We want a small robot vacuum for one of our consumer brands, to be made for us under contract, about 200,000 a year. It's for people in small flats with hard floors who would never pay for a mapping robot, so it has to be cheap and cost decides most arguments. One button, no app, no dock. It should wander about by itself, and when it runs into furniture it has to find its own way out. It picks up dust, hair and small crumbs, including along the skirting board it is running beside, and wipes the floor with a damp cloth as it goes.

It must pass under furniture with 70 mm of room and turn round in a 300 mm gap, measured over everything that sticks out. Keep it under 650 g so that it can't hurt a chair leg, and moving at 0.15 m/s or more. We want 300 Pa of suction and room for 60 ml of dirt, emptied without tools. We already buy a 3.7 V, 1,200 mAh 18650 cell (18.4 x 65 mm), so use one. It has to run for an hour and a half, which leaves about 2.9 W for everything. It charges from a USB port at 0.5 A, through the lead with a 3.5 x 1.35 mm barrel plug that we already pack, in under four hours. A jammed brush or a stuck wheel must not burn anything out.

The maker is a toy and small-appliance moulder. Side cores cost extra there, so keep them out of the biggest moulds. Assembly is by hand with screwdrivers and small presses, and nobody on that line is going to shim or set gears.

**Design reasoning**

**What the brief really fixes**

The cell holds 3.7 V x 1.2 Ah = 4.4 Wh, so 90 minutes allows 2.9 W. I give the fan 0.5 A and the drive 0.27 A, which with two 5 mA lamps makes 2.9 W. The drive's share is only 1 W, and it has to move the robot, sweep and escape from corners. With an estimated mass of 510 g plus 50 g of dirt and damp cloth, the robot hits a chair at 0.2 m/s with 0.5 x 0.56 x 0.2² = 0.011 J. That needs no padded bumper.

**Getting out of a corner without sensing it**

The usual answer is two driven wheels, a bumper with switches, and reversing. That takes two gearmotors, and brushes driven from a wheel would run backwards whenever it reversed, so they would need a third motor.

I choose one motor and a swivelling turret at the front. An upright shaft turns a cross axle through 1:1 bevel gears, and the turret is free to swivel about that shaft. In free running the shaft's 5 mN m tries to turn the turret. The two tyres stand 36.6 mm apart, so 5 / 36.6 = 0.14 N at each holds the heading. When the body is blocked, the torque rises until one tyre slips, at about 1 N x 14 mm = 14 mN m, and the turret walks round until the robot can leave. Both wheels must be fast on the axle. With one free, nothing would hold the heading.

**Fitting the stack under 60 mm**

Turret, mouth, bin and fan follow one another from front to rear in a drum of 230 mm. The fan lies flat, partly under the bin. Stood on edge, its scroll would measure at least 66 mm over the walls before any ground clearance, which a 70 mm gap can't take.

The turret's well ends at 31.6 mm above the floor. The gearbox stands on it with the motor lying level, and its pulley stud ends 2.2 mm below the shell's ceiling. The wheels sweep a radius under 27 mm in a well of 28.

**One motor for wheels and brushes**

A 130 motor gives about 7,500 rpm. A worm on a 22-tooth wheel and two stages of 28:18 make 53:1, hence 141 rpm and 0.2 m/s on 28 mm wheels. The motor's 0.6 mN m becomes 0.6 x 53 x 0.4 = 13 mN m at the upright shaft, and about 80 when stalled. Wheels and brushes ask about 9. An escape asks about 18 for a moment, above the continuous figure and far below stall.

The middle gear's shaft comes out of the gearbox and carries a pulley with teeth. These drive a second, equal pulley, so the two turn opposite ways. Rubber belts run about 65 mm to each brush and halve the speed to 110 rpm. Gears over that distance would need idlers and a clutch. A belt simply slips when hair jams the brush.

The brushes sit 70 mm to each side with a 46 mm reach. Their tips pass 1 mm beyond the drum's side, so they clean along the skirting, and on the inner side they reach within the width of the mouth.

**Bearings and hubs that nobody has to set**

The turret's carrier turns on the steel shaft through a 9 mm sleeve just above the bevel. One moulding therefore places both bevels. A steel washer carries 2.3 N, with under 2 mN m of drag, so friction can't steer the turret.

Every pressed hub stops on a collar, a head or the end of its shaft, so gear mesh and end float don't depend on the operator's press stroke. The shafts are cold-headed steel, which makes those collars from wire without much cutting. Only the brush spindle is also turned, for its neck. Gears alternate acetal and PA6, so that no mesh runs a plastic on itself. The driven wheels are PP, which bears the press fit.

**Air and dirt**

The mouth stands 2.5 mm off the floor with a TPE scraper behind it. Air rises through a duct inside the bin that narrows from about 440 to 300 mm². At an estimated 1.6 l/s it speeds up from 3.6 to 5.3 m/s, and what the mouth lifts goes over the edge and stays in. Felt lies over the bin, and a hood leads the clean air back to the fan. Bin and hood form a closed box on two foam gaskets, so neither the shell nor the lid has to seal.

The 52 mm impeller's rim runs at 33 m/s, where the dynamic pressure is 0.6 x 33² = about 650 Pa. A small open impeller will deliver only part of that.

**Mouldings and other processes**

At 200,000 a year the plastics are injection moulded. Base, shell and lid, the three largest, draw straight. The core and cavity meet through the exhaust grille, and pins through the base's floor form the barbs of the cell clips. The lid's four tabs would each need a side core, so pins through 2 mm slots above their barbs form them instead. The slots show, with the shell's deck right under them. Side cores are kept to the worm and the pulleys. Walls are mostly 1.5 to 1.6 mm, with 0.6 to 1° of draft. The tyres are moulded TPE and the scraper is a cut extrusion. Felt, foam and cloth are die-cut.

The cloth hangs by its front from two hook patches and trails under its own weight. A sprung plate could lift the driven wheels.

**Bought parts and wiring**

Both motors, the cell, belts, gear and idler pins, the thrust washer, screws, jack, switch and connectors are bought. One board under the button carries charger, fuse, cell protection and a small controller. It starts the fan and then the drive. It stops both after 0.5 s above 0.7 A in the drive or 0.8 A in the fan. The wires run over the base, the drive motor's in forks clear of bin and belts, and none crosses a moving joint. The cell's and the jack's plugs fit no other socket.

**Assembly and service**

Idlers snap into the base from below. Turret and spindles then stand on a nest, the base goes over them, and mouth, gearbox, belts, fan, cell and board are fitted from above. The shell follows with the button frame snapped into it, held by six screws from below. Turned over, the robot takes its axle, cap, cloth and brushes. Bin and lid come last.

The owner lifts the lid with a fingernail and takes the bin out by two ears. The brushes pull off.

**Check against the brief**

- Height: met, 60 mm against 70.
- Turning room: missed from most starting places, and to be tested from the best one, with almost nothing spare. The robot pivots about a point between the idlers, 60 mm behind its middle. Half a turn then sweeps about 297 mm over the bristles against 300, and only if it starts close to one side; a full turn about that point needs about 360. Nothing steers it to that side, and idlers further forward would take load off the driven wheels, so I need the buyer's answer before release: may it turn in several moves when it starts elsewhere? If not, the idlers have to stand within 20 mm of the middle, which takes a new layout.
- Mass: met on the estimate of 510 g against 650; to be weighed.
- Speed: met, 0.2 m/s against 0.15, and still about 0.17 when the cell is down to 3.2 V.
- Run time: to be tested. 4.4 / 2.9 gives 1.5 h with almost nothing spare, and the controller stops at 3.2 V. 1,200 / 1.5 allows 800 mA, of which fan, drive and lamps take 780, so the controller and the edge sensors together may draw 20 mA at most. The charge left in the cell at 3.2 V comes off that too, so it has to be measured and the motors' currents cut to suit.
- Suction: missed by this estimate, and the target most at risk. 300 Pa at 1.6 l/s is 0.48 W of air from about 1.07 W at the shaft, which is much to ask of this fan. That is 45%, more than small open impellers usually reach. The impeller's blades and cover, its gap to the hood and the motor's winding have to be worked out on trial fans, and before release one must measure 300 Pa within 0.5 A.
- Dirt: met, about 75 ml below the duct's edge against 60. Emptying needs no tools.
- Pick-up: to be tested with dust, hair and small crumbs. Nothing taller than 2.5 mm passes under the mouth's front edge, so larger crumbs need that edge raised or notched, and the trial fans must show that the air still lifts them.
- Charging: to be tested. 1,200 / 500 = 2.4 h plus the taper, against 4.
- Edges: to be tested. The bristles pass only 1 mm beyond the drum's side, so the robot must run close against the skirting. A square inside corner stays partly unswept.
- Wiping: to be tested, as the cloth presses only with its own wet weight.
- Cell and charging plug: met, with a cradle for 18.4 x 65 mm and a 3.5 x 1.35 mm jack.
- Escape: to be tested on real floors, as it depends on tyre grip.
- Jams: not shown yet. A jammed brush's belt slips at 9 mN m, and a stalled motor takes 1.2 A in the drive or 1.5 A in the fan, well above the limits. A motor loaded to just under its limit runs on, so its heat has to be measured and the limit set by it. The controller's program is still to be written and tested.
- Tooling: met, as the three biggest moulds, base, shell and lid, have no side cores.
- Assembly: met, as no gear is set by hand.
- Cost: not costed. Moulds, bought parts and labour have to be priced before release, edge sensors included, and the buyer asked for a target.

I accept some weak spots. Coarse grit and rice won't climb the duct. The body isn't waterproof, so the cloth must be damp and not dripping. The path is random, so coverage comes from running time.

One I don't accept: nothing senses a stair edge, and the robot could fall on someone below. Before release it needs edge sensors that stop the drive whichever way it runs, at the cost of parts, wires and a little run time. It then stands at the edge until its owner turns it away, as the turret seeks a new way only when something blocks the body. Until then safety at stairs is missed. I have to work out how many sensors it takes for one to pass the edge before any wheel on every heading, how far the robot rolls on, and how their wires get past belts, bin and cloth. The model still has the unchanged fan and no edge sensors.

design.py (build123d, millimetres) builds the pieces and their assembly, and ends with product, the parts list, where each made piece names the folder of its shop programs. Its other words: bodies: what moves as one, the first standing still; joins: how the copies of a body hold; joints: a tree, each at 0 in the pose drawn; after: joints that move first; holds_by: the pair that keeps a setting, or hand, or load; loose: taken away before the rest moves; flexible: thin and springy; stops: copies that meet at the end of a range; couples: gears, screws, belts and cables; rolls: how it runs on the floor; cables: drawn only; order: each copy with the way it comes from, and how far; show: about six seconds of the product at work; comes_out: pulls right out; along: threaded on before the wire is fixed; in_place: wound, tied or threaded where it sits; limbs: a latch, tab or flap that bends as part of its piece; yearly: how many are made in a year; spec: the ratings, loads, sizes and flows of such a product; drives: what moves each axis; tools: tool points with their payload. Part 1 of 2:

FILE: design.py
"""ES23 bump-and-go floor sweeper and vacuum. +y is forward, +x the robot's right side."""
import functools
import math

from build123d import *


# ---- Moulding and fastening
WALL, THIN = 1.6, 1.5
DRAFT, CORE_DRAFT = 1, 0.6
LEAD = 0.3  # lead-in of bores and spigots
RUN = 0.15  # play of a steel pin in a moulded bearing; all are greased, and none in ABS runs over 220 rpm
GRIP, LIGHT_GRIP = 0.05, 0.02  # interference: of a knurled shaft in a hub of acetal, PA6 or PP (2.6% strain at most); of a captive stud or cap, or a plug
HEAD_T, VENT_D = 0.9, 1.2  # heads and collars of the shafts; the hole past the step that a pressed hub seats on
SNAP_ROOM = 0.2  # past a square barb
TYRE_STRETCH = 0.03
BOSS_D, PILOT_D, CLEAR_D = 5.6, 2.05, 2.9  # for 2.6 tapping screws
SMALL_BOSS_D, SMALL_PILOT_D, SMALL_CLEAR_D = 4.8, 1.7, 2.5  # for 2.2 tapping screws

# ---- Shell and lid
BODY_R, HEIGHT = 115, 60
SKIRT_Z, SKIRT_T = 10, 1.8
SHOULDER_Z, SHOULDER_R = 53.5, 8
RIDGE_R, RIDGE_Z = 100.2, 60
GROOVE_R, GROOVE_Z = 99.2, 57.6
LID_R, LID_T = 96.5, 1.8
DECK_Z = HEIGHT - LID_T
DECK_R, NAIL_Z = 93.4, 56.4  # the groove runs on under the lid's edge, so that a nail gets under it all round
CEILING_Z = DECK_Z - WALL
CUTOUT_W, CUTOUT_Z = 55, 28
SLOTS, SLOT_PITCH, SLOT_W, SLOT_Z = 8, 6.6, 3, 45
NOTCH_W, NOTCH_Z, ARCH_D = 15, 12, 4.4
TAB_R, TAB_W, TAB_T, TAB_CATCH, TAB_RAMP, KEEPER_Z = 90.5, 8, 1.2, 0.4, 25, 47.5  # the lid's four snap tabs
RIM_SCREW_R, RIM_SCREW_ANGLES, RIM_TOWER_Z = 100, (69, 16, -62), 46

# ---- Button
BUTTON_Y, BUTTON_TRAVEL = -57, 2
FRAME_W, FRAME_T, CAP_W, CAP_DEPTH = 26, 3, 18.8, 4.2
HOOK_W, HOOK_T, HOOK_Z = 7, 1.1, 49.8
SWITCH_W, SWITCH_H, STEM_SHOULDER, STEM_H, STEM_TIP = 8, 8.5, 10.8, 14, (3, 2)  # 8 x 8 latching switch

# ---- Base
BASE_Z, BASE_R, BASE_RIM_Z = 8, 112.3, 21
FLOOR_Z = BASE_Z + WALL
RIB_X, RIB_Y, RIB_Z, RIB_T = 40, 2, 16, 1.1

# ---- Turret
TURRET_Y, WELL_R, WELL_Z = 72, 28, 31.6
WHEEL_D, WHEEL_W, RIM_D, WHEEL_X = 28, 10, 22, 12.3
AXLE_Z = WHEEL_D / 2
SHAFT_D, PIN_D = 2.5, 2
CARRIER_R, CARRIER_W, CARRIER_H, CARRIER_SIDE = 18, 23, 9.5, 1.8
SLEEVE_D, CAP_SCREW_Y = 6.4, 12.3
WASHER_D, WASHER_BORE, WASHER_T = 6, 2.7, 0.5  # ISO 7089 M2.5
SLEEVE_TOP = WELL_Z - WASHER_T - AXLE_Z
GUARD_D, GUARD_GAP = 10, 0.5
BEVEL_MODULE, BEVEL_TEETH, BEVEL_TOE, BEVEL_BACK, HUB_D = 0.6, 20, 3.9, 7.2, 6
FLANGE_T = 1

# ---- Gearbox: places from the turret's axis, heights from the top of its well
MODULE, BACKLASH = 0.5, 0.12
WORM_PITCH_D, WORM_L, WORM_GAP = 5, 10, 2.5
WORM_WHEEL_TEETH, PINION_TEETH, GEAR_TEETH, TAKE_OFF_TEETH = 22, 18, 28, 23
CENTRES = MODULE * (PINION_TEETH + GEAR_TEETH) / 2
MIDDLE_ANGLE = 240
MIDDLE_AT = (CENTRES * math.cos(math.radians(MIDDLE_ANGLE)), CENTRES * math.sin(math.radians(MIDDLE_ANGLE)))
COUNTER_AT = (MIDDLE_AT[0] + MODULE * TAKE_OFF_TEETH, MIDDLE_AT[1])
WORM_WHEEL_AT = (MIDDLE_AT[0] - CENTRES, MIDDLE_AT[1])
MOTOR_X, MOTOR_Y = -25.5, WORM_WHEEL_AT[1] + (MODULE * WORM_WHEEL_TEETH + WORM_PITCH_D) / 2
MOTOR_W, MOTOR_H, MOTOR_L, MOTOR_NOSE_D, MOTOR_TAIL_D, MOTOR_SHAFT_L = 20, 15, 25, 6, 10, 9.5  # 130 can
SPLIT_Z = THIN + MOTOR_H / 2
CHAMBER = (MOTOR_X + THIN, 10, -19, 9.4)  # left, right, rear, front
SEAT_Z, LOW_TEETH, HIGH_TEETH, GEAR_TOP, COVER_Z = 3, (3.3, 6.3), (7, 11), 11.6, 12.7
PIN_FLOOR, PIN_L = 0.9, 12
OUTPUT_Z, OUTPUT_FLOAT, JOURNAL_D, JOURNAL_TOP, OUTPUT_SEAT_Z = 6.6, 0.5, 4.6, 15.4, 14.2
TAKE_OFF_Z, TAKE_OFF_H, GROOVE_AT, STUD_SEAT_Z = 15.6, 6, 4.3, 10
CASE_SCREWS = ((15.4, -2), (-7, 14.8), (-12, -24.4))
MOTOR_SCREWS = ((-43.5, MOTOR_Y + 15.4), (-43.5, MOTOR_Y - 15.4))
COVER_END = -47.4

# ---- Brushes
BRUSH_X, BRUSH_Y, BRUSH_R, TUFTS, BRUSH_PHASE = 70, 55, 46, 6, -5
BRUSH_HUB_D, BRUSH_Z, BRUSH_HUB_H = 25, 3, 9
TUFT_D, TUFT_HOLE_D, TUFT_ROOT_R, TUFT_Z, TUFT_DIP, TUFT_W = 2.5, 2.4, 7, 6, 11, 12
TUFT_LIFT = 1.8  # by so much the floor bends the tips up
BRUSH_WELL_R, BRUSH_WELL_Z, TOWER_Z = 19, 17.6, 47.4
HEX_AF, HEX_L, COLLAR_D, COLLAR_T, SPINDLE_JOURNAL, SPINDLE_D = 5, 6.2, 7, 1.2, (4.4, 6), 3
NECK_D, NECK_L, DETENT_W, DETENT_T, DETENT_CATCH, DETENT_RAMP = 4.1, 1.6, 2.2, 1, 0.35, 62
BELT_T, SMALL_PULLEY_D, LARGE_PULLEY_D = 1.2, 7.6, 16.4
BELT_Z = WELL_Z + TAKE_OFF_Z + GROOVE_AT
PULLEY_Z, PULLEY_TOP, PULLEY_FLOOR = TOWER_Z + 0.4, WELL_Z + TAKE_OFF_Z + TAKE_OFF_H, 1  # each pulley's floor seats on the end of its shaft

# ---- Idlers
IDLER_X, IDLER_Y, IDLER_D, IDLER_W, IDLER_RIM_D, IDLER_PIN_L = 58, -60, 22, 8, 17, 20
POCKET_W, POCKET_L = 12, 26
LATCH_L, LATCH_T, LATCH_H, LATCH_CATCH = 10, 1.2, 4, 0.6

# ---- Air path
MOUTH_Y, MOUTH_W, MOUTH_D, MOUTH_Z, MOUTH_SEAT_Z = 28, 55, 9, 2.5, 14.5
MOUTH_SCREWS = ((-27, -14.5), (0, -14.5), (27, -14.5))
LIP_Y, LIP_L, LIP_T, LIP_Z, LIP_HEAD = 19.2, 64, 1.2, 0.3, (3.6, 1.6)
FOAM_T, FOAM_FITTED = 3, 2.1  # soft PU sponge, 3 kPa at this squeeze of 30%
BIN_Y, BIN_W, BIN_D, BIN_CORNER, BIN_TOP = 16, 144, 44, 9, 51.5  # 150 ml
BIN_Z = MOUTH_SEAT_Z + THIN + FOAM_FITTED
SPOUT_W, SPOUT_END = 56, -39.4
BIN_WELL_Z, BIN_PLAY, FINGER_R, FINGER_X = 41, 0.5, 10, 80.5
FINGERS, EAR_L, EAR_W = [(side * FINGER_X, BIN_Y) for side in (-1, 1)], 3.5, 11
ARCH_R, ARCH_Z = 36, 39.8
DAM_Z, RISER_TOP = 38, (44, 7.5, 2)  # the riser's outlet: width, depth and bow
FILTER_T, FILTER_FITTED, FILTER_WEB = 1, 0.9, 3
FILTER_Z = BIN_TOP + FILTER_FITTED
PLENUM_H, ROOF_T, APRON_H, APRON_PLAY = 4.2, 1.2, 3.9, 0.15
FAN_Y, FAN_Z, OUTLET_ANGLE = -24, 24, 20
IMPELLER_D, IMPELLER_Z, IMPELLER_H, BLADES = 52, 3.8, 8.7, 9
IMPELLER_HUB = (-1.5, 7)
SCROLL_R, SCROLL_STEP, THROAT, VOLUTE_H = 30.4, 2.8, 16, 13.3
OUTLET_R, FLARE_AT, FLARE_ANGLE = 110, 78, 25
TONGUE_RELIEF_D = 24
INLET_D, INLET_Z, GUARD_VANES = 24, 17.5, 7
FAN_MOTOR_D, FAN_MOTOR_L, FAN_MOTOR_HOLES = 24.4, 12.3, 16  # 300 can
FAN_LUGS = ((38.8, 175), (41, 233), (34.2, 15), (88.8, -8.6))  # distance and direction from the fan's axis

# ---- Electrics
BOARD_Y, BOARD_W, BOARD_D, BOARD_Z, BOARD_T = -64, 70, 34, 41, 1.6
BOARD_TOP = BOARD_Z + BOARD_T
BOARD_SCREWS = ((-19, -6), (19, -6))
SWITCH_AT = (0, BUTTON_Y - BOARD_Y)
SWITCH_PINS = [(x, y) for y in (2.5, -2.5) for x in (-2.5, 0, 2.5)]
LAMPS, LAMP_PITCH = ((-12, SWITCH_AT[1]), (12, SWITCH_AT[1])), 2.54
# JST connectors: pins, pitch, hole, and the socket's width, depth and height
PH2, PH3, ZH2 = (2, 2, 0.75, 5.9, 4.5, 6), (3, 2, 0.75, 7.9, 4.5, 6), (2, 1.5, 0.73, 4.5, 3.5, 4.5)
SOCKETS = {"drive": (PH2, -31, 11, 90), "fan": (PH2, 31, 11, 270), "cell": (PH3, -31, -10.5, 90), "charge": (ZH2, 12, -13, 0)}
PLUG_GRIP_H = 2  # what a plug stands out of its socket
CELL_Y, CELL_Z, CELL_D, CELL_L, CLIP_X, CLIP_W = -87, 20, 18.4, 65, 18, 8  # 18650
CELL_POST_X, CELL_POST_W, CELL_GAP = 24, 8, 0.4
JACK_W, JACK_L, JACK_H, JACK_SCREW_X, JACK_SCREW_Y = 6, 11, 6, 6.5, 7.6  # DC 3.5 x 1.35
JACK_Y, JACK_Z = 1.1 - BODY_R, FLOOR_Z + JACK_H / 2  # a plug's barrel of 9.5 goes 8.4 in before its grip meets the skirt
WIRE_D, WIRE_FORKS, CHARGE_FORK = 1.1, ((-84, -20, 17), (-84, 12, 17)), (0, -98.6, 27)

# ---- Mop
PATCH_X, PATCH_Y, PATCH_W, PATCH_T = 46, -7.5, 25, 2
# The microfibre hangs by its front from the hooks and trails on the floor under its own wet weight, so it can't lift the wheels; its droop is drawn as a slope
CLOTH_Y, CLOTH_W, CLOTH_D, CLOTH_T, CLOTH_SLOPE = -20, 122, 52, 3, 4.7

UP = (Align.CENTER, Align.CENTER, Align.MIN)
CUT, KEEP = Mode.SUBTRACT, Mode.INTERSECT


def polar(r, angle, about=(0, 0)):
    return (about[0] + r * math.cos(math.radians(angle)), about[1] + r * math.sin(math.radians(angle)))


def lean(height, draft=DRAFT):
    return abs(height) * math.tan(math.radians(draft))


def moved(points, x=0, y=0):
    return [(p[0] + x, p[1] + y) for p in points]


FAN_SCREWS = [polar(*lug) for lug in FAN_LUGS]
RIM_SCREWS = [polar(RIM_SCREW_R, a) for angle in RIM_SCREW_ANGLES for a in (angle, 180 - angle)]


# ---- Outlines
def plate(w, d, r=0, at=(0, 0)):
    with BuildSketch() as s:
        with Locations(at):
            RectangleRounded(w, d, r) if r else Rectangle(w, d)
    return s.sketch


def figure(points, rounds=None):
    """A closed outline; rounds gives the radius at some of its corners."""
    if sum(a[0] * b[1] - a[1] * b[0] for a, b in zip(points, [*points[1:], points[0]])) < 0:
        corners = points[::-1]
    else:
        corners = points
    with BuildSketch() as s:
        Polygon(*corners, align=None)
        for radius in set((rounds or {}).values()):
            spots = [points[k] for k, r in rounds.items() if r == radius]
            fillet([v for v in s.vertices() if any(math.dist((v.X, v.Y), spot) < 1e-4 for spot in spots)], radius)
    return s.sketch


def ear(at, toward, d=BOSS_D + 0.6):
    """A round-ended screw lug, from the screw to a point in the wall."""
    way = math.degrees(math.atan2(toward[1] - at[1], toward[0] - at[0]))
    left, right = polar(d / 2, way + 90, at), polar(d / 2, way - 90, at)
    with BuildSketch() as s:
        with BuildLine():
            ThreePointArc(left, polar(d / 2, way + 180, at), right)
            Polyline(right, polar(d / 2, way - 90, toward), polar(d / 2, way + 90, toward), left)
        make_face()
    return s.sketch


def mouth_outline(grow=0, at=(0, 0), size=(MOUTH_W, MOUTH_D, 3)):
    """The suction slot: straight behind, bowed in front."""
    w, d, bow = size
    x, rear, front = w / 2 + grow, at[1] - d / 2 - grow, at[1] + d / 2 + grow
    with BuildSketch() as s:
        with BuildLine():
            Polyline((-x, front - bow), (-x, rear), (x, rear), (x, front - bow))
            ThreePointArc((x, front - bow), (0, front), (-x, front - bow))
        make_face()
        fillet(s.vertices(), 1.2 + grow)
    return s.sketch


def bin_outline(grow=0):
    """The dust chamber."""
    return plate(BIN_W + 2 * grow, BIN_D + 2 * grow, BIN_CORNER + grow)


def spout_outline(inset):
    """The clean room behind the dust chamber, over the fan's inlet."""
    x, rear, front = SPOUT_W / 2 - inset, SPOUT_END - BIN_Y + inset, THIN - BIN_D / 2 - inset
    return figure([(-x, rear), (x, rear), (x, front), (-x, front)], {0: BIN_CORNER - inset, 1: BIN_CORNER - inset, 2: 1, 3: 1})


def rim_outline(grow=0, y=0):
    """The rim of the bin, round dust chamber and spout."""
    x, side, neck, rear = BIN_W / 2 + grow, BIN_D / 2 + grow, SPOUT_W / 2 + grow, SPOUT_END - BIN_Y - grow
    right = [(neck, rear), (neck, -side), (x, -side), (x, side)]
    return figure(moved(right + [(-a, b) for a, b in right[::-1]], y=y), {k: 1.5 if k in (1, 6) else BIN_CORNER + grow for k in range(8)})


def carrier_outline(grow=0, side=0):
    with BuildSketch() as s:
        Circle(CARRIER_R + grow)
        Rectangle(CARRIER_W + 2 * side, 3 * CARRIER_R, mode=KEEP)
        fillet(s.vertices(), 2.5 + grow)
    return s.sketch


def volute_outline(grow=0):
    """A four-centre spiral that opens anticlockwise into the flared outlet."""
    h = SCROLL_STEP / 2
    centres = ((h, h), (-h, h), (-h, -h), (h, -h))
    radii = [SCROLL_R + (k - 1) * SCROLL_STEP + grow for k in range(4)]
    tongue = -math.degrees(math.asin((THROAT - grow + h) / radii[0]))
    spans = ((tongue, 0), (0, 90), (90, 180), (180, 270))
    outer, inner, far = -h - radii[3], grow - THROAT, OUTLET_R + 15
    knee = FLARE_AT - lean(grow, FLARE_ANGLE / 2)
    with BuildSketch() as s:
        with BuildLine():
            for c, r, (a, b) in zip(centres, radii, spans):
                ThreePointArc(polar(r, a, c), polar(r, (a + b) / 2, c), polar(r, b, c))
            Polyline((h, outer), (far, outer), (far, inner + lean(far - knee, FLARE_ANGLE)), (knee, inner), polar(radii[0], tongue, centres[0]))
        make_face()
    return s.sketch.rotate(Axis.Z, OUTLET_ANGLE)


def flank(teeth, module):
    """Root, foot, flank and tip of half an involute tooth, as (radius, degrees from its middle)."""
    pitch, pressure = module * teeth / 2, math.radians(20)
    base, tip, root = pitch * math.cos(pressure), pitch + module, pitch - 1.25 * module
    involute = lambda a: math.tan(a) - a
    half = (module * math.pi - BACKLASH) / 2 / (2 * pitch) + involute(pressure)
    spot = lambda r: (r, math.degrees(half - involute(math.acos(min(1, base / r)))))
    foot = root + 0.22 * module
    return [(root, 180 / teeth), spot(foot), spot((foot + tip) / 2), spot(tip)]


def toothed(teeth, half):
    root, foot, middle, tip = half
    edges = []
    for k in range(teeth):
        at = lambda spot, side, n=k: polar(spot[0], n * 360 / teeth + side * spot[1])
        edges += [Edge.make_three_point_arc(at(foot, -1), at(middle, -1), at(tip, -1)), Edge.make_line(at(tip, -1), at(tip, 1)),
                  Edge.make_three_point_arc(at(tip, 1), at(middle, 1), at(foot, 1)), Edge.make_three_point_arc(at(foot, 1), at(root, 1), at(foot, -1, k + 1))]
    return Face(Wire(edges))


def spur(teeth):
    return toothed(teeth, flank(teeth, MODULE))


def bevel_outline(height):
    """The section of a mitre gear, at a height above its apex."""
    c, pitch = math.cos(math.radians(45)), BEVEL_MODULE * BEVEL_TEETH / 2
    over = lambda r: (r - pitch / c) * c
    return toothed(BEVEL_TEETH, [(height * (pitch + over(r)) / (pitch - over(r)), a / c) for r, a in flank(BEVEL_TEETH / c, BEVEL_MODULE)])


# ---- Features, laid into the part that is being built
def prism(outline, z0, z1, draft=DRAFT, mode=Mode.ADD):
    """Extrudes an outline from z0 to z1; its draft narrows it toward z1."""
    faces = [f if f.normal_at().Z > 0 else -f for f in outline.faces()]
    body = extrude(faces, abs(z1 - z0), taper=draft, mode=Mode.PRIVATE)
    add((body if z1 > z0 else body.mirror(Plane.XY)).moved(Pos(0, 0, z0)), mode=mode)


def turned(points, rounds=None, mode=Mode.ADD):
    """Revolves a (radius, height) profile about z."""
    add(revolve(Plane.XZ * figure(points, rounds), Axis.Z, mode=Mode.PRIVATE), mode=mode)


def post(d, z0, z1, draft=CORE_DRAFT, lead=0, mode=Mode.ADD):
    """A round boss that is d across at its free end, z1."""
    way = math.copysign(lead, z1 - z0)
    end = [(d / 2 + lean(lead, draft), z1 - way), (d / 2 - lead, z1)] if lead else [(d / 2, z1)]
    turned([(0, z0), (d / 2 + lean(z1 - z0, draft), z0), *end, (0, z1)], mode=mode)


def bore(d, z0, z1, lead=LEAD, draft=0):
    """A pin hole with a lead-in at its mouth, z0; with draft it narrows from there."""
    way = math.copysign(lead, z1 - z0)
    turned([(0, z0), (d / 2 + lead, z0), (d / 2, z0 + way), (d / 2 - lean(z1 - z0 - way, draft), z1), (0, z1)], mode=CUT)


def pilot(d, z0, z1):
    bore(d, z0, z1, draft=CORE_DRAFT)


def seated_bore(d, z0, seat, z1):
    """The bore of a hub that is pressed on until its step meets the end of the shaft."""
    bore(d, z0, seat, 0.25)
    post(VENT_D, seat, z1, 0, mode=CUT)


def waisted_bore(d, z0, z1):
    """A long through hole, formed by two drafted pins that meet in its middle."""
    r = d / 2 + lean((z1 - z0) / 2 - LEAD, CORE_DRAFT)
    turned([(0, z0), (r + LEAD, z0), (r, z0 + LEAD), (d / 2, (z0 + z1) / 2), (r, z1 - LEAD), (r + LEAD, z1), (0, z1)], mode=CUT)


def blade(points, width, rounds=None, hanging=False):
    """A rib or tab with a profile in (x, z), drafted across its width."""
    low, high = min(p[1] for p in points), max(p[1] for p in points)
    with BuildPart() as p:
        extrude(Plane.XZ * figure(points, rounds), width, both=True)
        prism(plate(4 * BODY_R, width), *((high, low) if hanging else (low, high)), CORE_DRAFT, KEEP)
    return p.part


def notch(d, z, x0, x1, y=0):
    """A round seat along x."""
    with Locations(((x0 + x1) / 2, y, z)):
        Cylinder(d / 2, abs(x1 - x0), rotation=(0, 90, 0), mode=CUT)


# ---- Shell, lid and button
def shell_profile():
    return [(0, SKIRT_Z), (BODY_R, SKIRT_Z), (BODY_R - lean(SHOULDER_Z - SKIRT_Z), SHOULDER_Z), (RIDGE_R, RIDGE_Z), (GROOVE_R, GROOVE_Z),
            (LID_R, NAIL_Z), (DECK_R + 0.6, NAIL_Z), (DECK_R, DECK_Z), (0, DECK_Z)], {2: SHOULDER_R, 3: 1, 4: 0.5}


def grille_outline():
    """The cut-out for the base's panel, and the comb of exhaust slots above it."""
    w, slant = CUTOUT_W / 2, lean(SLOT_Z - CUTOUT_Z)
    points, rounds = [(-w - lean(CUTOUT_Z - SKIRT_Z), SKIRT_Z - 1), (-w, CUTOUT_Z)], {}
    for k in range(SLOTS):
        y = (k - (SLOTS - 1) / 2) * SLOT_PITCH
        rounds.update({len(points) + n: r for n, r in enumerate((1.5 if k else 0.5, 1, 1, 1.5 if k < SLOTS - 1 else 0.5))})
        points += [(y - SLOT_W / 2, CUTOUT_Z), (y - SLOT_W / 2 + slant, SLOT_Z), (y + SLOT_W / 2 - slant, SLOT_Z), (y + SLOT_W / 2, CUTOUT_Z)]
    return figure(points + [(w, CUTOUT_Z), (w + lean(CUTOUT_Z - SKIRT_Z), SKIRT_Z - 1)], rounds)


@functools.cache
def make_shell():
    inner, gap = BODY_R - SKIRT_T, 0.25
    with BuildPart() as p:
        turned(*shell_profile())
        turned([(0, SKIRT_Z), (inner + LEAD, SKIRT_Z), (inner, SKIRT_Z + 0.8), (inner - lean(SHOULDER_Z - SKIRT_Z - 2), SHOULDER_Z - 1.2), (RIDGE_R + 1, RIDGE_Z - 2.3),
                (RIDGE_R + 0.1, GROOVE_Z - 1.3), (LID_R + 0.3, NAIL_Z - WALL), (DECK_R - 0.6, NAIL_Z - WALL), (DECK_R - 1.3, CEILING_Z), (0, CEILING_Z)], {3: SHOULDER_R - SKIRT_T}, CUT)
        # Exhaust grille and charging notch
        extrude(Plane.YZ.offset(BODY_R - 6) * grille_outline(), 7, dir=(1, 0, 0), mode=CUT)
        with BuildSketch(Plane.XZ.offset(inner - 1)):
            with Locations((0, SKIRT_Z)):
                RectangleRounded(NOTCH_W, 2 * (NOTCH_Z - SKIRT_Z), 0.6)
            with Locations((0, JACK_Z - ARCH_D / 4)):
                SlotCenterToCenter(ARCH_D / 2, ARCH_D, rotation=90)
        extrude(amount=4, mode=CUT)
        # The skirt is thinned behind the notch, for the jack's mouth
        prism(plate(JACK_W + 0.6, 4, 0, (0, JACK_Y + 1.85)), SKIRT_Z, JACK_Z + JACK_H / 2 + 0.3, CORE_DRAFT, CUT)
        # Bin well, with a recess at each end that leaves a fingertip 15 beside the bin's ear
        well = APRON_PLAY + ROOF_T + BIN_PLAY
        prism(rim_outline(well + WALL, BIN_Y), CEILING_Z, BIN_WELL_Z)
        with Locations(*FINGERS):
            post(2 * (FINGER_R + WALL), CEILING_Z, BIN_WELL_Z, DRAFT)
            post(2 * FINGER_R, DECK_Z, BIN_WELL_Z + WALL, DRAFT, mode=CUT)
        prism(rim_outline(well, BIN_Y), DECK_Z, BIN_WELL_Z, mode=CUT)
        # Posts that keep the cell in its clips
        with Locations((-CELL_POST_X, CELL_Y), (CELL_POST_X, CELL_Y)), PolarLocations(0, 2, angular_range=180):
            prism(plate(CELL_POST_W, THIN), CEILING_Z, CELL_Z + CELL_D / 2 + CELL_GAP, CORE_DRAFT)
        # Seat of the button frame, with a keeper for each of its hooks
        with Locations((0, BUTTON_Y)):
            side = FRAME_W / 2 + 0.2
            prism(plate(FRAME_W + 3.2, FRAME_W + 3.2, 3), CEILING_Z, HEIGHT - FRAME_T - WALL)
            with PolarLocations(0, 2):
                add(blade([(side, CEILING_Z - 1), (side + 1.3, CEILING_Z - 1), (side + 1.15, HOOK_Z + SNAP_ROOM), (side + 0.07, HOOK_Z + SNAP_ROOM)], HOOK_W + 3, hanging=True))
            prism(plate(2 * side, 2 * side, 2.2), DECK_Z, HEIGHT - FRAME_T, 0, CUT)
            prism(plate(2 * side, CAP_W + 3, 0.5), HEIGHT - FRAME_T, HEIGHT - FRAME_T - WALL, 0, CUT)
        # Windows and keepers for the lid's tabs
        with PolarLocations(0, 4):
            r = TAB_R + gap
            add(blade([(r, CEILING_Z + 0.5), (DECK_R, CEILING_Z + 0.5), (DECK_R, NAIL_Z - WALL), (r + 1.55, NAIL_Z - WALL), (r + 1.45, KEEPER_Z), (r + 0.09, KEEPER_Z)], TAB_W + 2, hanging=True))
            prism(plate(2.6, TAB_W + 0.8, 0, (r - 1.3, 0)), CEILING_Z, DECK_Z, 0, CUT)
        # Bosses for the rim screws
        with BuildPart():
            with Locations(*RIM_SCREWS):
                post(BOSS_D, HEIGHT, RIM_TOWER_Z, lead=LEAD)
            turned([(r, z - WALL / 2) for r, z in shell_profile()[0]], mode=KEEP)
        with Locations(*RIM_SCREWS):
            pilot(PILOT_D, RIM_TOWER_Z, GROOVE_Z - WALL)
    return p.part


TAB_REACH = 0.33  # from a tab's face to its keeper's edge
TAB_CREST = KEEPER_Z - DECK_Z - lean(TAB_CATCH, 90 - TAB_RAMP)


@functools.cache
def make_lid():
    foot, barb, tip = KEEPER_Z - DECK_Z + lean(TAB_REACH, 90 - TAB_RAMP), TAB_R + TAB_REACH + TAB_CATCH, TAB_CREST - 2
    with BuildPart() as p:
        turned([(0, 0), (LID_R, 0), (LID_R - lean(LID_T, 2), LID_T), (0, LID_T)], {2: 1})
        prism(plate(FRAME_W + 0.5, FRAME_W + 0.5, 2.25, (0, BUTTON_Y)), 0, LID_T, 0, CUT)
        # Snap tabs with gentle ramps both ways, each under a slot for the pin that forms its outer face and barb
        root = TAB_R - lean(foot, CORE_DRAFT)
        with PolarLocations(0, 4):
            add(blade([(root - TAB_T, 0), (root, 0), (TAB_R, foot), (barb, TAB_CREST), (barb, TAB_CREST - 0.4), (TAB_R - 0.15, tip), (TAB_R - TAB_T + 0.15, tip)], TAB_W, hanging=True))
            prism(plate(2, TAB_W + 0.6, 0, (root + 1, 0)), 0, LID_T, 0, CUT)
    return p.part


@functools.cache
def make_button_frame():
    side, catch = FRAME_W / 2, HOOK_Z - HEIGHT
    with BuildPart() as p:
        prism(plate(FRAME_W, FRAME_W, 2), -FRAME_T, 0)
        chamfer(p.edges().group_by(Axis.Z)[-1], 0.5)
        prism(plate(CAP_W + 0.4, CAP_W + 0.4, 1), -FRAME_T, 0, 0, CUT)
        # Snap hooks, which also lead the lamps' light up
        with PolarLocations(0, 2):
            add(blade([(side - HOOK_T, -FRAME_T), (side, -FRAME_T), (side + 0.08, catch), (side + 0.62, catch), (side + 0.62, catch - 0.4), (side, catch - 1.6), (side - HOOK_T + 0.15, catch - 1.6)], HOOK_W, hanging=True))
    return p.part


@functools.cache
def make_button_cap():
    wall, socket = 1.3, BOARD_TOP + STEM_SHOULDER - HEIGHT
    with BuildPart() as p:
        prism(plate(CAP_W, CAP_W, 0.9), -FRAME_T, 0)
        fillet(p.edges().group_by(Axis.Z)[-1], 0.4)
        # Stop flange, and the socket for the switch's stem
        prism(plate(CAP_W + 2, CAP_W + 2, 1), -CAP_DEPTH, -FRAME_T, 0)
        prism(plate(CAP_W - 2 * wall, CAP_W - 2 * wall, 0.6), -CAP_DEPTH, -THIN, mode=CUT)
        prism(plate(STEM_TIP[0] + 2.2, STEM_TIP[1] + 2.2, 0.8), -THIN, socket, CORE_DRAFT)
        prism(plate(STEM_TIP[0] - LIGHT_GRIP, STEM_TIP[1] - LIGHT_GRIP), socket, -THIN, 0, CUT)
        prism(plate(STEM_TIP[0] + 0.4, STEM_TIP[1] + 0.4), socket, socket + LEAD, 45, CUT)
    return p.part


# ---- Base
CLIP_TIP = CELL_Z + 3.8


def idler_pocket(grow):
    top = IDLER_D + 1.5 + grow
    with BuildPart() as p:
        prism(plate(POCKET_W + 2 * grow, POCKET_L + 2 * grow), BASE_Z, top)
        fillet(p.edges().group_by(Axis.Z)[-1].filter_by(Axis.X), IDLER_D / 2 + 0.5 + grow)
    return p.part


def idler_seat():
    """A slot through both walls of the pocket, open below, whose round top bears on the pin."""
    r, z = PIN_D / 2 + 0.05, IDLER_D / 2 - 0.05
    with BuildPart() as p:
        with BuildSketch(Plane.YZ):
            with BuildLine():
                Polyline((-r, z), (-r, BASE_Z + 0.8), (-r - 0.5, BASE_Z), (r + 0.5, BASE_Z), (r, BASE_Z + 0.8), (r, z))
                ThreePointArc((r, z), (0, z + r), (-r, z))
            make_face()
        extrude(amount=POCKET_W / 2 + WALL + 0.6, both=True)
    return p.part


CLIP_REACH = math.sqrt((CELL_D / 2) ** 2 - (CLIP_TIP - CELL_Z) ** 2)
CLIP_FACE = [(CLIP_REACH, CLIP_TIP), (CELL_D / 2 + 0.02, CLIP_TIP - 1.1), (CELL_D / 2 + 0.15, FLOOR_Z)]


def cell_clip():
    r = CELL_D / 2
    return blade([(r + 1.9, FLOOR_Z), (r + 1.3, CLIP_TIP + 2.4), (r + 0.3, CLIP_TIP + 2.4), (CLIP_REACH, CLIP_TIP + 0.4), *CLIP_FACE], CLIP_W)


def clip_places():
    return [Pos(x, CELL_Y) * Rot(0, 0, a) for x in (-CLIP_X, CLIP_X) for a in (90, 270)]


@functools.cache
def make_base():
    inner, panel_w, axis = BASE_R - WALL, CUTOUT_W - 0.2, IDLER_D / 2
    with BuildPart() as p:
        # Pan, and the panel that fills the cut-out under the grille
        turned([(0, BASE_Z), (BASE_R - 2, BASE_Z), (BASE_R, SKIRT_Z), (BASE_R - lean(BASE_RIM_Z - SKIRT_Z - 0.8), BASE_RIM_Z - 0.8), (BASE_R - 0.6, BASE_RIM_Z), (0, BASE_RIM_Z)], {1: 3})
        with BuildPart():
            turned([(inner - 2, BASE_Z), (BODY_R - 2, BASE_Z), (BODY_R, SKIRT_Z), (BODY_R - lean(CUTOUT_Z - SKIRT_Z), CUTOUT_Z - 0.2), (inner - 1.6, CUTOUT_Z - 0.2)], {1: 3})
            prism(plate(20, panel_w + 0.5, 0, (BODY_R - 8, 0)), BASE_Z, CUTOUT_Z, mode=KEEP)
        turned([(0, FLOOR_Z), (inner - 0.2, FLOOR_Z), (inner + 0.2, CUTOUT_Z), (0, CUTOUT_Z)], {1: 1}, CUT)
        with BuildPart(mode=CUT):
            turned([(0, FLOOR_Z + 0.4), (BODY_R - 2.2, FLOOR_Z + 0.4), (BODY_R - 1.9, CUTOUT_Z), (0, CUTOUT_Z)], {1: 1})
            prism(plate(20, panel_w - 3.2, 0, (BODY_R - 8, 0)), CUTOUT_Z, FLOOR_Z, CORE_DRAFT, KEEP)
        # Gussets round the rim
        with Locations(*[Rot(0, 0, a) for angle in (-75, -45, -22, 21, 58, 78) for a in (angle, 180 - angle)]):
            add(blade([(inner - 5, FLOOR_Z - 0.3), (inner + 0.5, FLOOR_Z - 0.3), (inner + 0.5, BASE_RIM_Z - 1), (inner - 1, BASE_RIM_Z - 1)], 1.2))
        # Ribs that keep the floor from sagging under fan and bin; the two that run forward rise into rails for the bin
        rail = [(BIN_Y + BIN_D / 2 - 1, RIB_Z), (BIN_Y + BIN_D / 2 - 3, BIN_Z), (BIN_Y - BIN_D / 2 + 3, BIN_Z), (BIN_Y - BIN_D / 2 + 1, RIB_Z)]
        for place, rise in ((Pos(0, RIB_Y), []), *((Pos(x, 0) * Rot(0, 0, 90), rail) for x in (-RIB_X, RIB_X))):
            reach = math.sqrt((inner + 0.7) ** 2 - place.position.length ** 2)
            add(blade([(-reach, FLOOR_Z - 0.3), (reach, FLOOR_Z - 0.3), (reach, RIB_Z), *rise, (-reach, RIB_Z)], RIB_T).moved(place))
        # A prop behind each tooth of the grille
        with Locations(*[Rot(0, 0, math.degrees(math.asin((k - SLOTS / 2 + 1) * SLOT_PITCH / BODY_R))) for k in range(SLOTS - 1)]):
            back, face, panel = OUTLET_R + 0.6, BODY_R - SKIRT_T - 0.55, BODY_R - WALL
            add(blade([(back, FLOOR_Z - 0.3), (panel - 0.3, FLOOR_Z - 0.3), (panel, CUTOUT_Z - 0.2), (face, CUTOUT_Z - 0.2), (face - 0.1, CUTOUT_Z + 2.5), (back + 0.4, CUTOUT_Z + 2.5)], 1.6))
        # Turret well, with the gearbox's bosses and a collar that the carrier meets only when a wheel is knocked
        with Locations((0, TURRET_Y)):
            post(2 * (WELL_R + WALL), FLOOR_Z, WELL_Z, DRAFT, lead=0.8)
            # The rear boss stands on the well's edge and runs down its wall to the floor
            with Locations(*CASE_SCREWS):
                post(BOSS_D, FLOOR_Z, WELL_Z + SPLIT_Z - THIN)
            collar, roof, guard = GUARD_D / 2 + 1.8, WELL_Z - WALL, AXLE_Z + CARRIER_H + GUARD_GAP
            turned([(0, BASE_Z), (WELL_R + 0.9, BASE_Z), (WELL_R + 0.4, BASE_Z + 0.5), (WELL_R, roof), (collar + 0.1, roof), (collar, guard), (0, guard)], {3: 0.8}, CUT)
            bore(GUARD_D + 0.25, guard, WELL_Z)
            with Locations(*CASE_SCREWS):
                pilot(PILOT_D, WELL_Z + SPLIT_Z - THIN, WELL_Z - 0.4)
        # Brush wells and spindle towers
        with Locations((-BRUSH_X, BRUSH_Y), (BRUSH_X, BRUSH_Y)):
            roof, thrust, journal = BRUSH_WELL_Z - WALL, BRUSH_Z + BRUSH_HUB_H + COLLAR_T + 0.2, (SPINDLE_JOURNAL[0] + RUN) / 2
            turned([(0, FLOOR_Z - 0.8), (BRUSH_WELL_R + 1.5, FLOOR_Z - 0.8), (BRUSH_WELL_R + 1.3, BRUSH_WELL_Z), (3.9, BRUSH_WELL_Z), (3.4, TOWER_Z), (0, TOWER_Z)], {2: 1.5, 3: 1})
            turned([(0, BASE_Z), (BRUSH_WELL_R, BASE_Z), (BRUSH_WELL_R - 0.2, roof), (3.9, roof), (3.8, thrust), (journal + 0.06 + LEAD, thrust), (journal + 0.06, thrust + LEAD), (journal, thrust + SPINDLE_JOURNAL[1]),
                    (journal - 0.3, TOWER_Z - 4.5), ((SPINDLE_D + RUN) / 2, TOWER_Z - 4), ((SPINDLE_D + RUN) / 2, TOWER_Z), (0, TOWER_Z)], {2: 0.6}, CUT)
        # Towers for the rim screws, with sockets that locate the shell's bosses
        with Locations(*RIM_SCREWS):
            post(8.4, FLOOR_Z, RIM_TOWER_Z + 1.2)
            bore(BOSS_D + 0.4, RIM_TOWER_Z + 1.2, RIM_TOWER_Z)
            post(5.6, BASE_Z, RIM_TOWER_Z - WALL, mode=CUT)
            bore(CLEAR_D, RIM_TOWER_Z - WALL, RIM_TOWER_Z)
        # Idler pockets; at each end of the pin a latch, cut free of the floor, springs aside and snaps under it
        with Locations((-IDLER_X, IDLER_Y), (IDLER_X, IDLER_Y)):
            add(idler_pocket(WALL))
            add(idler_pocket(0), mode=CUT)
            add(idler_seat(), mode=CUT)
            with PolarLocations(0, 2):
                wall, face, ledge = POCKET_W / 2 + WALL + 0.6, IDLER_PIN_L / 2 + 0.1, axis - PIN_D / 2 - SNAP_ROOM
                back, tip = face + LATCH_T, IDLER_PIN_L / 2 - LATCH_CATCH
                prism(figure([(wall, -2.8), (back + 1.3, -2.8), (back + 1.3, LATCH_L), (back, LATCH_L), (back, -1.5), (face, -1.5), (face, LATCH_L), (wall, LATCH_L)]), BASE_Z, FLOOR_Z, 0, CUT)
                prism(plate(LATCH_T, LATCH_L + 4.5, 0, (face + LATCH_T / 2, (LATCH_L + 1.5) / 2)), FLOOR_Z, BASE_Z + LATCH_H, CORE_DRAFT)
                add(extrude(Plane.XZ * figure([(face, BASE_Z + 0.2), (face + 0.3, BASE_Z + 0.2), (face + 0.3, ledge), (tip, ledge), (tip, FLOOR_Z - 0.1)]), 1.3, both=True, mode=Mode.PRIVATE))
        # Openings and bosses for the mouth and its lip
        prism(mouth_outline(THIN + 0.15, (0, MOUTH_Y)), BASE_Z, FLOOR_Z, 0, CUT)
        prism(plate(LIP_L + 0.6, LIP_T + 0.3, 0, (0, LIP_Y)), BASE_Z, FLOOR_Z, 0, CUT)
        with Locations(*moved(MOUTH_SCREWS, y=MOUTH_Y)):
            post(SMALL_BOSS_D, FLOOR_Z, MOUTH_SEAT_Z)
            pilot(SMALL_PILOT_D, MOUTH_SEAT_Z, BASE_Z + 0.9)
        # Posts for the fan and the board
        with Locations(*moved(FAN_SCREWS, y=FAN_Y)):
            post(BOSS_D, FLOOR_Z, FAN_Z)
            pilot(PILOT_D, FAN_Z, FLOOR_Z + 2)
        with Locations(*moved(BOARD_SCREWS, y=BOARD_Y)):
            post(BOSS_D + 0.4, FLOOR_Z, BOARD_Z)
            post(3.2, BASE_Z, BOARD_Z - 8, mode=CUT)
            pilot(PILOT_D, BOARD_Z, BOARD_Z - 8)
        # Cradle of the cell: saddles, end stops, and clips with windows under their barbs
        with Locations(*[Pos(x, CELL_Y) * Rot(0, 0, 90) for x in (-CLIP_X - 9, 0, CLIP_X + 9)]):
            add(blade([(-8, FLOOR_Z), (8, FLOOR_Z), (7.6, CELL_Z - 4.5), (-7.6, CELL_Z - 4.5)], 1.4))
        notch(CELL_D, CELL_Z, -CELL_L / 2, CELL_L / 2, CELL_Y)
        with Locations(*[Pos(x, CELL_Y) * Rot(0, 0, 90) for x in (-CELL_L / 2 - 1.6, CELL_L / 2 + 1.6)]):
            add(blade([(-5, FLOOR_Z), (5, FLOOR_Z), (4, CELL_Z - 1), (-4, CELL_Z - 1)], 1.5))
        with Locations(*clip_places()):
            add(cell_clip())
            prism(plate(3, CLIP_W + 0.6, 0, (CELL_D / 2 + 0.15 - 1.5, 0)), BASE_Z, FLOOR_Z, 0, CUT)
        # Slot and bosses for the charging jack
        add(blade([(-JACK_W / 2 - 0.25, BASE_RIM_Z + 1), (-JACK_W / 2 - 0.1, FLOOR_Z), (JACK_W / 2 + 0.1, FLOOR_Z), (JACK_W / 2 + 0.25, BASE_RIM_Z + 1)], 10).moved(Pos(0, -BASE_R)), mode=CUT)
        with Locations((-JACK_SCREW_X, JACK_Y + JACK_SCREW_Y), (JACK_SCREW_X, JACK_Y + JACK_SCREW_Y)):
            post(SMALL_BOSS_D, FLOOR_Z, FLOOR_Z + JACK_H)
            pilot(SMALL_PILOT_D, FLOOR_Z + JACK_H, FLOOR_Z)
        # Forks that keep the drive motor's wires off the bin and the belts, and the jack's wires low under the lid's rear tab
        for x, y, z in (*WIRE_FORKS, CHARGE_FORK):
            w = WIRE_D + 0.35
            add(blade([(-4, FLOOR_Z), (4, FLOOR_Z), (3.4, z + 4), (w + 0.2, z + 4), (w, z - 1), (-w, z - 1), (-w - 0.2, z + 4), (-3.4, z + 4)], 1.5).moved(Pos(x, y)))
    return p.part


# ---- Gearbox
def chamber_outline(grow):
    left, right, rear, front = CHAMBER
    return plate(right - left + 2 * grow, front - rear + 2 * grow, 3 + grow, ((left + right) / 2, (rear + front) / 2))


def motor_bay_outline(grow, end=None):
    rear, front = end or MOTOR_X - MOTOR_L - 0.2 - grow, MOTOR_X + grow
    return plate(front - rear, MOTOR_W + 0.3 + 2 * grow, grow * 0.8, ((front + rear) / 2, MOTOR_Y))


def gearbox_ears(z0, z1, screws):
    left, right, rear, front = CHAMBER
    for x, y in screws:
        wall = (min(x, right), min(max(y, rear), front)) if x > left else (x, MOTOR_Y + math.copysign(MOTOR_W / 2 + 0.8, y - MOTOR_Y))
        prism(ear((x, y), wall), z0, z1)


@functools.cache
def make_gearbox_case():
    with BuildPart() as p:
        prism(chamber_outline(THIN), SPLIT_Z, 0)
        prism(motor_bay_outline(THIN), SPLIT_Z, 0, CORE_DRAFT)
        gearbox_ears(SPLIT_Z, SPLIT_Z - THIN, CASE_SCREWS + MOTOR_SCREWS)
        with Locations(*MOTOR_SCREWS):
            post(BOSS_D - 0.4, SPLIT_Z - THIN, 0)
            pilot(PILOT_D, SPLIT_Z, 0)
        with Locations(*CASE_SCREWS):
            bore(CLEAR_D, SPLIT_Z, SPLIT_Z - THIN)
        prism(chamber_outline(0), SPLIT_Z, THIN, mode=CUT)
        prism(motor_bay_outline(0), SPLIT_Z, THIN, CORE_DRAFT, CUT)
        notch(MOTOR_NOSE_D + 0.1, SPLIT_Z, MOTOR_X - 1, MOTOR_X + THIN + 1, MOTOR_Y)
        notch(MOTOR_TAIL_D + 0.1, SPLIT_Z, MOTOR_X - MOTOR_L - 3, MOTOR_X - MOTOR_L + 1, MOTOR_Y)
        # Pilot in the well's collar, and the bearings of the three shafts
        turned([(GUARD_D / 2 - 1.3, 0), (GUARD_D / 2 - 1.2, -1.4), (GUARD_D / 2 - LEAD, -1.4), (GUARD_D / 2 + 0.05, -1), (GUARD_D / 2 + 0.05, 0)])
        post(5.6, THIN, OUTPUT_Z - OUTPUT_FLOAT)
        bore(SHAFT_D + RUN, 0, OUTPUT_Z - OUTPUT_FLOAT)
        with Locations(MIDDLE_AT, WORM_WHEEL_AT):
            post(4.6, THIN, SEAT_Z)
        with Locations(MIDDLE_AT):
            bore(PIN_D + RUN, SEAT_Z, PIN_FLOOR)
        with Locations(WORM_WHEEL_AT):
            bore(PIN_D + 0.05, SEAT_Z, PIN_FLOOR)
    return p.part


@functools.cache
def make_gearbox_cover():
    hump, top = THIN + MOTOR_H, COVER_Z + THIN
    left, right, rear, front = CHAMBER
    with BuildPart() as p:
        prism(chamber_outline(THIN), SPLIT_Z, top)
        prism(motor_bay_outline(THIN, COVER_END), SPLIT_Z, hump + THIN, CORE_DRAFT)
        gearbox_ears(SPLIT_Z, SPLIT_Z + THIN, CASE_SCREWS + MOTOR_SCREWS)
        with Locations(*CASE_SCREWS, *MOTOR_SCREWS):
            bore(CLEAR_D, SPLIT_Z + THIN, SPLIT_Z)
        prism(chamber_outline(0), SPLIT_Z, COVER_Z, mode=CUT)
        prism(motor_bay_outline(0, COVER_END - 1), SPLIT_Z, hump, CORE_DRAFT, CUT)
        notch(MOTOR_NOSE_D + 0.1, SPLIT_Z, MOTOR_X - 1, MOTOR_X + THIN + 1, MOTOR_Y)
        # Tongues that locate it in the case
        for x, y, way in ((right, 4, 0), (-18, front, 90), (-18, rear, 270)):
            with Locations(Pos(x, y) * Rot(0, 0, way)):
                add(blade([(-1.3, COVER_Z), (0.3, COVER_Z), (0.3, SPLIT_Z), (-0.1, SPLIT_Z), (-0.4, SPLIT_Z - 1.4), (-1.2, SPLIT_Z - 1.4)], 4, hanging=True))
        # Bearings
        post(JOURNAL_D + 3, JOURNAL_TOP, GEAR_TOP + OUTPUT_FLOAT, 0)
        bore(JOURNAL_D + RUN, GEAR_TOP + OUTPUT_FLOAT, JOURNAL_TOP)
        with Locations(MIDDLE_AT, WORM_WHEEL_AT):
            post(5, COVER_Z, GEAR_TOP + 0.2)
        with Locations(MIDDLE_AT):
            post(5, top, TAKE_OFF_Z - 0.5)
        with Locations(COUNTER_AT):
            post(4.6, COVER_Z, STUD_SEAT_Z - 1)
            post(5, top, TAKE_OFF_Z - 0.2)
        with Locations(WORM_WHEEL_AT):
            bore(PIN_D + 0.05, GEAR_TOP + 0.2, PIN_FLOOR + PIN_L + 0.3)
        with Locations(MIDDLE_AT):
            bore(PIN_D + RUN, GEAR_TOP + 0.2, TAKE_OFF_Z)
        # The stud is a light fit, as ABS bears no more, and stops on this hole's floor; under the shell it can rise by less than half of the hole
        with Locations(COUNTER_AT):
            bore(PIN_D - LIGHT_GRIP, TAKE_OFF_Z - 0.2, STUD_SEAT_Z)
    return p.part


@functools.cache
def make_worm():
    lead, tip, root = math.pi * MODULE, WORM_PITCH_D / 2 + MODULE, WORM_PITCH_D / 2 - 1.25 * MODULE
    half = lambda r: lead / 4 + BACKLASH / 5 + (r - WORM_PITCH_D / 2) * math.tan(math.radians(20))
    gap = Plane.XZ * figure([(root, -half(root)), (tip + 0.1, -half(tip + 0.1)), (tip + 0.1, half(tip + 0.1)), (root, half(root))])
    one_turn = Solid.sweep(gap.face(), Edge.make_helix(lead, lead, WORM_PITCH_D / 2), is_frenet=True)
    mesh = WORM_WHEEL_AT[0] - MOTOR_X - WORM_GAP
    with BuildPart() as p:
        turned([(0, 0), (root - 0.1, 0), (root - 0.1, 0.6), (tip, 1.2), (tip, WORM_L - 1.2), (root - 0.1, WORM_L - 0.6), (root - 0.1, WORM_L), (0, WORM_L)])
        for k in range(-5, 3):
            with Locations((0, 0, mesh + k * lead)):
                add(one_turn, mode=CUT)
        seated_bore(PIN_D - GRIP, 0, MOTOR_SHAFT_L - WORM_GAP, WORM_L)
    return p.part

@functools.cache
def make_worm_wheel():
    z = SEAT_Z + 0.1
    with BuildPart() as p:
        prism(spur(PINION_TEETH), 0, HIGH_TEETH[0] - z, 0)
        prism(spur(WORM_WHEEL_TEETH), HIGH_TEETH[0] - z, HIGH_TEETH[1] - z, 0)
        post(4.6, HIGH_TEETH[1] - z, GEAR_TOP - z)
        turned([(2.3, GEAR_TOP - z), (2.4, HIGH_TEETH[0] - z + 1.6), (3.5, HIGH_TEETH[0] - z + 1.6), (3.6, GEAR_TOP - z)], mode=CUT)
        bore(PIN_D + RUN, 0, GEAR_TOP - z)
    return p.part


def web_wheel(z0, z1, hub_d, way):
    """The large wheel, cored out from one face between its hub and its rim."""
    prism(spur(GEAR_TEETH), z0, z1, 0)
    face, floor = (z0, z1 - 1.4) if way < 0 else (z1, z0 + 1.4)
    turned([(hub_d / 2, face), (hub_d / 2 + 0.1, floor), (4.9, floor), (5, face)], mode=CUT)


@functools.cache
def make_middle_gear():
    z = SEAT_Z + 0.1
    with BuildPart() as p:
        web_wheel(LOW_TEETH[0] - z, LOW_TEETH[1] - z, 4.8, -1)
        post(4.8, LOW_TEETH[0] - z, 0, 0)
        prism(spur(PINION_TEETH), LOW_TEETH[1] - z, GEAR_TOP - z, 0)
        # It seats on the shaft's collar, which lies flush in the pinion
        post(TAKE_OFF_COLLAR_D + 0.3, GEAR_TOP - z, GEAR_TOP - z - HEAD_T, mode=CUT)
        bore(PIN_D - GRIP, GEAR_TOP - z - HEAD_T, 0)
    return p.part


@functools.cache
def make_output_gear():
    z = OUTPUT_Z
    with BuildPart() as p:
        web_wheel(HIGH_TEETH[0] - z, HIGH_TEETH[1] - z, 5.8, 1)
        post(5.8, 0, GEAR_TOP - z, 0)
        # The hub runs in the cover as the shaft's upper journal
        post(JOURNAL_D, GEAR_TOP - z, JOURNAL_TOP - z, 0, LEAD)
        seated_bore(SHAFT_D - GRIP, 0, OUTPUT_SEAT_Z - z, JOURNAL_TOP - z)
    return p.part


def belt_groove(d, z, flange):
    """The profile of a pulley from the lower flange's rim to the upper one's."""
    r, w = d / 2, BELT_T / 2 + 0.05
    return [(r + flange, z - w - 0.15), (r, z - w), (r, z + w), (r + flange, z + w + 0.15)]


def geared_pulley(bore_d, depth):
    flange = 1.2
    with BuildPart() as p:
        prism(spur(TAKE_OFF_TEETH), 0, GROOVE_AT - 1.1, 0)
        turned([(0, 1), (SMALL_PULLEY_D / 2 + flange, 1), *belt_groove(SMALL_PULLEY_D, GROOVE_AT, flange), (SMALL_PULLEY_D / 2 + flange, TAKE_OFF_H), (0, TAKE_OFF_H)])
        turned([(2.2, 0), (2.3, 1.8), (3.5, 1.8), (3.6, 0)], mode=CUT)
        bore(bore_d, 0, depth)
    return p.part


@functools.cache
def make_take_off_pulley():
    return geared_pulley(PIN_D - GRIP, TAKE_OFF_H - PULLEY_FLOOR)


@functools.cache
def make_counter_pulley():
    return geared_pulley(PIN_D + RUN, TAKE_OFF_H)


@functools.cache
def make_brush_pulley():
    belt, top, r, flange = BELT_Z - PULLEY_Z, PULLEY_TOP - PULLEY_Z, LARGE_PULLEY_D / 2, 1.6
    with BuildPart() as p:
        turned([(0, 0), (3, 0), (3.05, belt - 1.7), (r + flange, belt - 1.7), *belt_groove(LARGE_PULLEY_D, belt, flange), (r + flange, top), (0, top)])
        turned([(3, top), (3.05, belt - 0.5), (r - 1.45, belt - 0.5), (r - 1.4, top)], mode=CUT)
        with PolarLocations(0, 4):
            prism(plate(r - 3.5, 1, 0, (r / 2 + 0.75, 0)), belt - 0.5, top, 0)
        bore(SPINDLE_D - GRIP, 0, top - PULLEY_FLOOR)
    return p.part


def belt_run(side):
    """The small pulley's place, and the distance and direction to the brush's pulley."""
    small = moved([COUNTER_AT if side > 0 else MIDDLE_AT], y=TURRET_Y)[0]
    dx, dy = side * BRUSH_X - small[0], BRUSH_Y - small[1]
    return small, math.hypot(dx, dy), math.degrees(math.atan2(dy, dx))


@functools.cache
def make_belt():
    span = belt_run(1)[1]
    a = math.degrees(math.acos((SMALL_PULLEY_D - LARGE_PULLEY_D) / 2 / span))
    with BuildPart() as p:
        with BuildSketch():
            for grow, mode in ((BELT_T, Mode.ADD), (0, CUT)):
                small, large, far = SMALL_PULLEY_D / 2 + grow, LARGE_PULLEY_D / 2 + grow, (span, 0)
                with BuildLine():
                    ThreePointArc(polar(small, a), (-small, 0), polar(small, -a))
                    Line(polar(small, -a), polar(large, -a, far))
                    ThreePointArc(polar(large, -a, far), (span + large, 0), polar(large, a, far))
                    Line(polar(large, a, far), polar(small, a))
                make_face(mode=mode)
        extrude(amount=BELT_T / 2, both=True)
    return p.part


# ---- Cold-headed shafts
TURRET_SHAFT_Z = AXLE_Z + BEVEL_TOE
TURRET_SHAFT_L = WELL_Z + OUTPUT_SEAT_Z - TURRET_SHAFT_Z
TAKE_OFF_SHAFT_Z, TAKE_OFF_COLLAR_D = PIN_FLOOR + 0.2, 3.6
TAKE_OFF_SHAFT_L = TAKE_OFF_Z + TAKE_OFF_H - PULLEY_FLOOR - TAKE_OFF_SHAFT_Z
STUD_Z = TAKE_OFF_Z + TAKE_OFF_H + 0.3
STUD_L = STUD_Z - STUD_SEAT_Z
WHEEL_BOSS, WHEEL_SEAT, WHEEL_GRIP_L = (0, 8.4), 7.2, 4.8
AXLE_X = WHEEL_X + WHEEL_SEAT
AXLE_L = 2 * AXLE_X
AXLE_ROOM = CARRIER_W / 2 - CARRIER_SIDE
AXLE_COLLAR_X = AXLE_ROOM - 0.1 - HEAD_T
SPINDLE_Z = BRUSH_Z + BRUSH_HUB_H
SPINDLE_L = PULLEY_TOP - PULLEY_FLOOR - SPINDLE_Z


def shaft_profile(d, length, head_d=0, collar_at=None):
    """A pin from z = 0 to its chamfered tip; its head lies below z = 0, or stands on collar_at as a collar."""
    r, h, z = d / 2, head_d / 2, collar_at
    if head_d and not collar_at:
        start = [(0, -HEAD_T), (h - 0.2, -HEAD_T), (h, 0.2 - HEAD_T), (h, 0), (r, 0)]
    else:
        start = [(0, 0), (r - LEAD, 0), (r, LEAD)]
    collar = [(r, z), (h - 0.2, z), (h, z + 0.2), (h, z + HEAD_T - 0.2), (h - 0.2, z + HEAD_T), (r, z + HEAD_T)] if collar_at else []
    return start + collar + [(r, length - LEAD), (r - LEAD, length), (0, length)]


def shaft(profile):
    with BuildPart() as p:
        turned(profile)
    return p.part


TURRET_SHAFT = shaft_profile(SHAFT_D, TURRET_SHAFT_L, 4.2)
TAKE_OFF_SHAFT = shaft_profile(PIN_D, TAKE_OFF_SHAFT_L, TAKE_OFF_COLLAR_D, GEAR_TOP - HEAD_T - TAKE_OFF_SHAFT_Z)
PULLEY_STUD = shaft_profile(PIN_D, STUD_L, 3.8)
AXLE = shaft_profile(SHAFT_D, AXLE_L, 4.4, AXLE_X + AXLE_COLLAR_X)
SPINDLE = [(COLLAR_D / 2, 0), (COLLAR_D / 2, COLLAR_T), (SPINDLE_JOURNAL[0] / 2, COLLAR_T), (SPINDLE_JOURNAL[0] / 2, COLLAR_T + SPINDLE_JOURNAL[1] - 0.5),
           (SPINDLE_D / 2, COLLAR_T + SPINDLE_JOURNAL[1] + 1), (SPINDLE_D / 2, SPINDLE_L - LEAD), (SPINDLE_D / 2 - LEAD, SPINDLE_L), (0, SPINDLE_L)]


def make_turret_shaft():
    return shaft(TURRET_SHAFT)


def make_take_off_shaft():
    return shaft(TAKE_OFF_SHAFT)


def make_pulley_stud():
    return shaft(PULLEY_STUD)


def make_axle():
    return shaft(AXLE)


def hexagon(across_flats):
    with BuildSketch() as s:
        RegularPolygon(across_flats / 2, 6, major_radius=False)
    return s.sketch


@functools.cache
def make_brush_spindle():
    with BuildPart() as p:
        prism(hexagon(HEX_AF), -HEX_L, 0, 0)
        turned([(0, -HEX_L), (HEX_AF / 2 - LEAD, -HEX_L), (HEX_AF / 2 + 0.5, 0.8 - HEX_L), (HEX_AF / 2 + 0.5, 0), (0, 0)], mode=KEEP)
        turned([(NECK_D / 2, -NECK_L), (HEX_AF, -NECK_L), (HEX_AF, 0), (NECK_D / 2, 0)], mode=CUT)
        turned([(0, 0), *SPINDLE])
    return p.part


# ---- Turret and wheels
CAP_BULGE_R = 7.2


@functools.cache
def make_turret_carrier():
    roof = CARRIER_H - THIN
    with BuildPart() as p:
        prism(carrier_outline(), 0, CARRIER_H, CORE_DRAFT)
        prism(carrier_outline(-THIN, -CARRIER_SIDE), 0, roof, CORE_DRAFT, CUT)
        # The sleeve swivels on the steel shaft right above its bevel, so this one piece locates both bevels; its end carries the robot through the washer
        post(SLEEVE_D, CARRIER_H, SLEEVE_TOP, lead=LEAD)
        bore(SHAFT_D + RUN, roof, SLEEVE_TOP)
        with Locations((0, -CAP_SCREW_Y), (0, CAP_SCREW_Y)):
            post(BOSS_D, roof, 0)
            pilot(PILOT_D, 0, roof)
        notch(SHAFT_D + RUN, 0, -CARRIER_W, CARRIER_W)
    return p.part


@functools.cache
def make_turret_cap():
    with BuildPart() as p:
        prism(carrier_outline(), 0, -WALL)
        with BuildPart():
            Cylinder(CAP_BULGE_R + 1.4, CARRIER_W, rotation=(0, 90, 0))
            prism(plate(CARRIER_W - 0.1, 2 * CARRIER_R), -0.5, -CAP_BULGE_R - 2, mode=KEEP)
        with BuildPart(mode=CUT):
            Cylinder(CAP_BULGE_R, CARRIER_W, rotation=(0, 90, 0))
            prism(plate(2 * AXLE_ROOM, 2 * CARRIER_R), 0, -CAP_BULGE_R - 2, CORE_DRAFT, KEEP)
        notch(SHAFT_D + RUN, 0, -CARRIER_W, CARRIER_W)
        with Locations((0, -CAP_SCREW_Y), (0, CAP_SCREW_Y)):
            bore(CLEAR_D, -WALL, 0)
        # Tongues that locate it between the carrier's walls
        with GridLocations(2 * AXLE_ROOM - 1.5, 20.4, 2, 2):
            prism(plate(1.3, 3), 0, 1.5, 6)
    return p.part


def mitre_gear(hub_end):
    """Teeth and hub; the apex is the origin."""
    tip = BEVEL_MODULE * (BEVEL_TEETH / 2 + math.cos(math.radians(45)))
    with BuildPart() as p:
        loft([Plane.XY.offset(z) * bevel_outline(z) for z in (BEVEL_TOE, BEVEL_BACK)], ruled=True)
        Cylinder(tip, 3 * BEVEL_BACK, mode=KEEP)
        post(HUB_D - 0.2, BEVEL_BACK, hub_end, lead=LEAD)
    return p.part


@functools.cache
def make_shaft_bevel():
    end = CARRIER_H - THIN - 0.1
    with BuildPart() as p:
        add(mitre_gear(end))
        bore(SHAFT_D - GRIP, BEVEL_TOE, end)
    return p.part
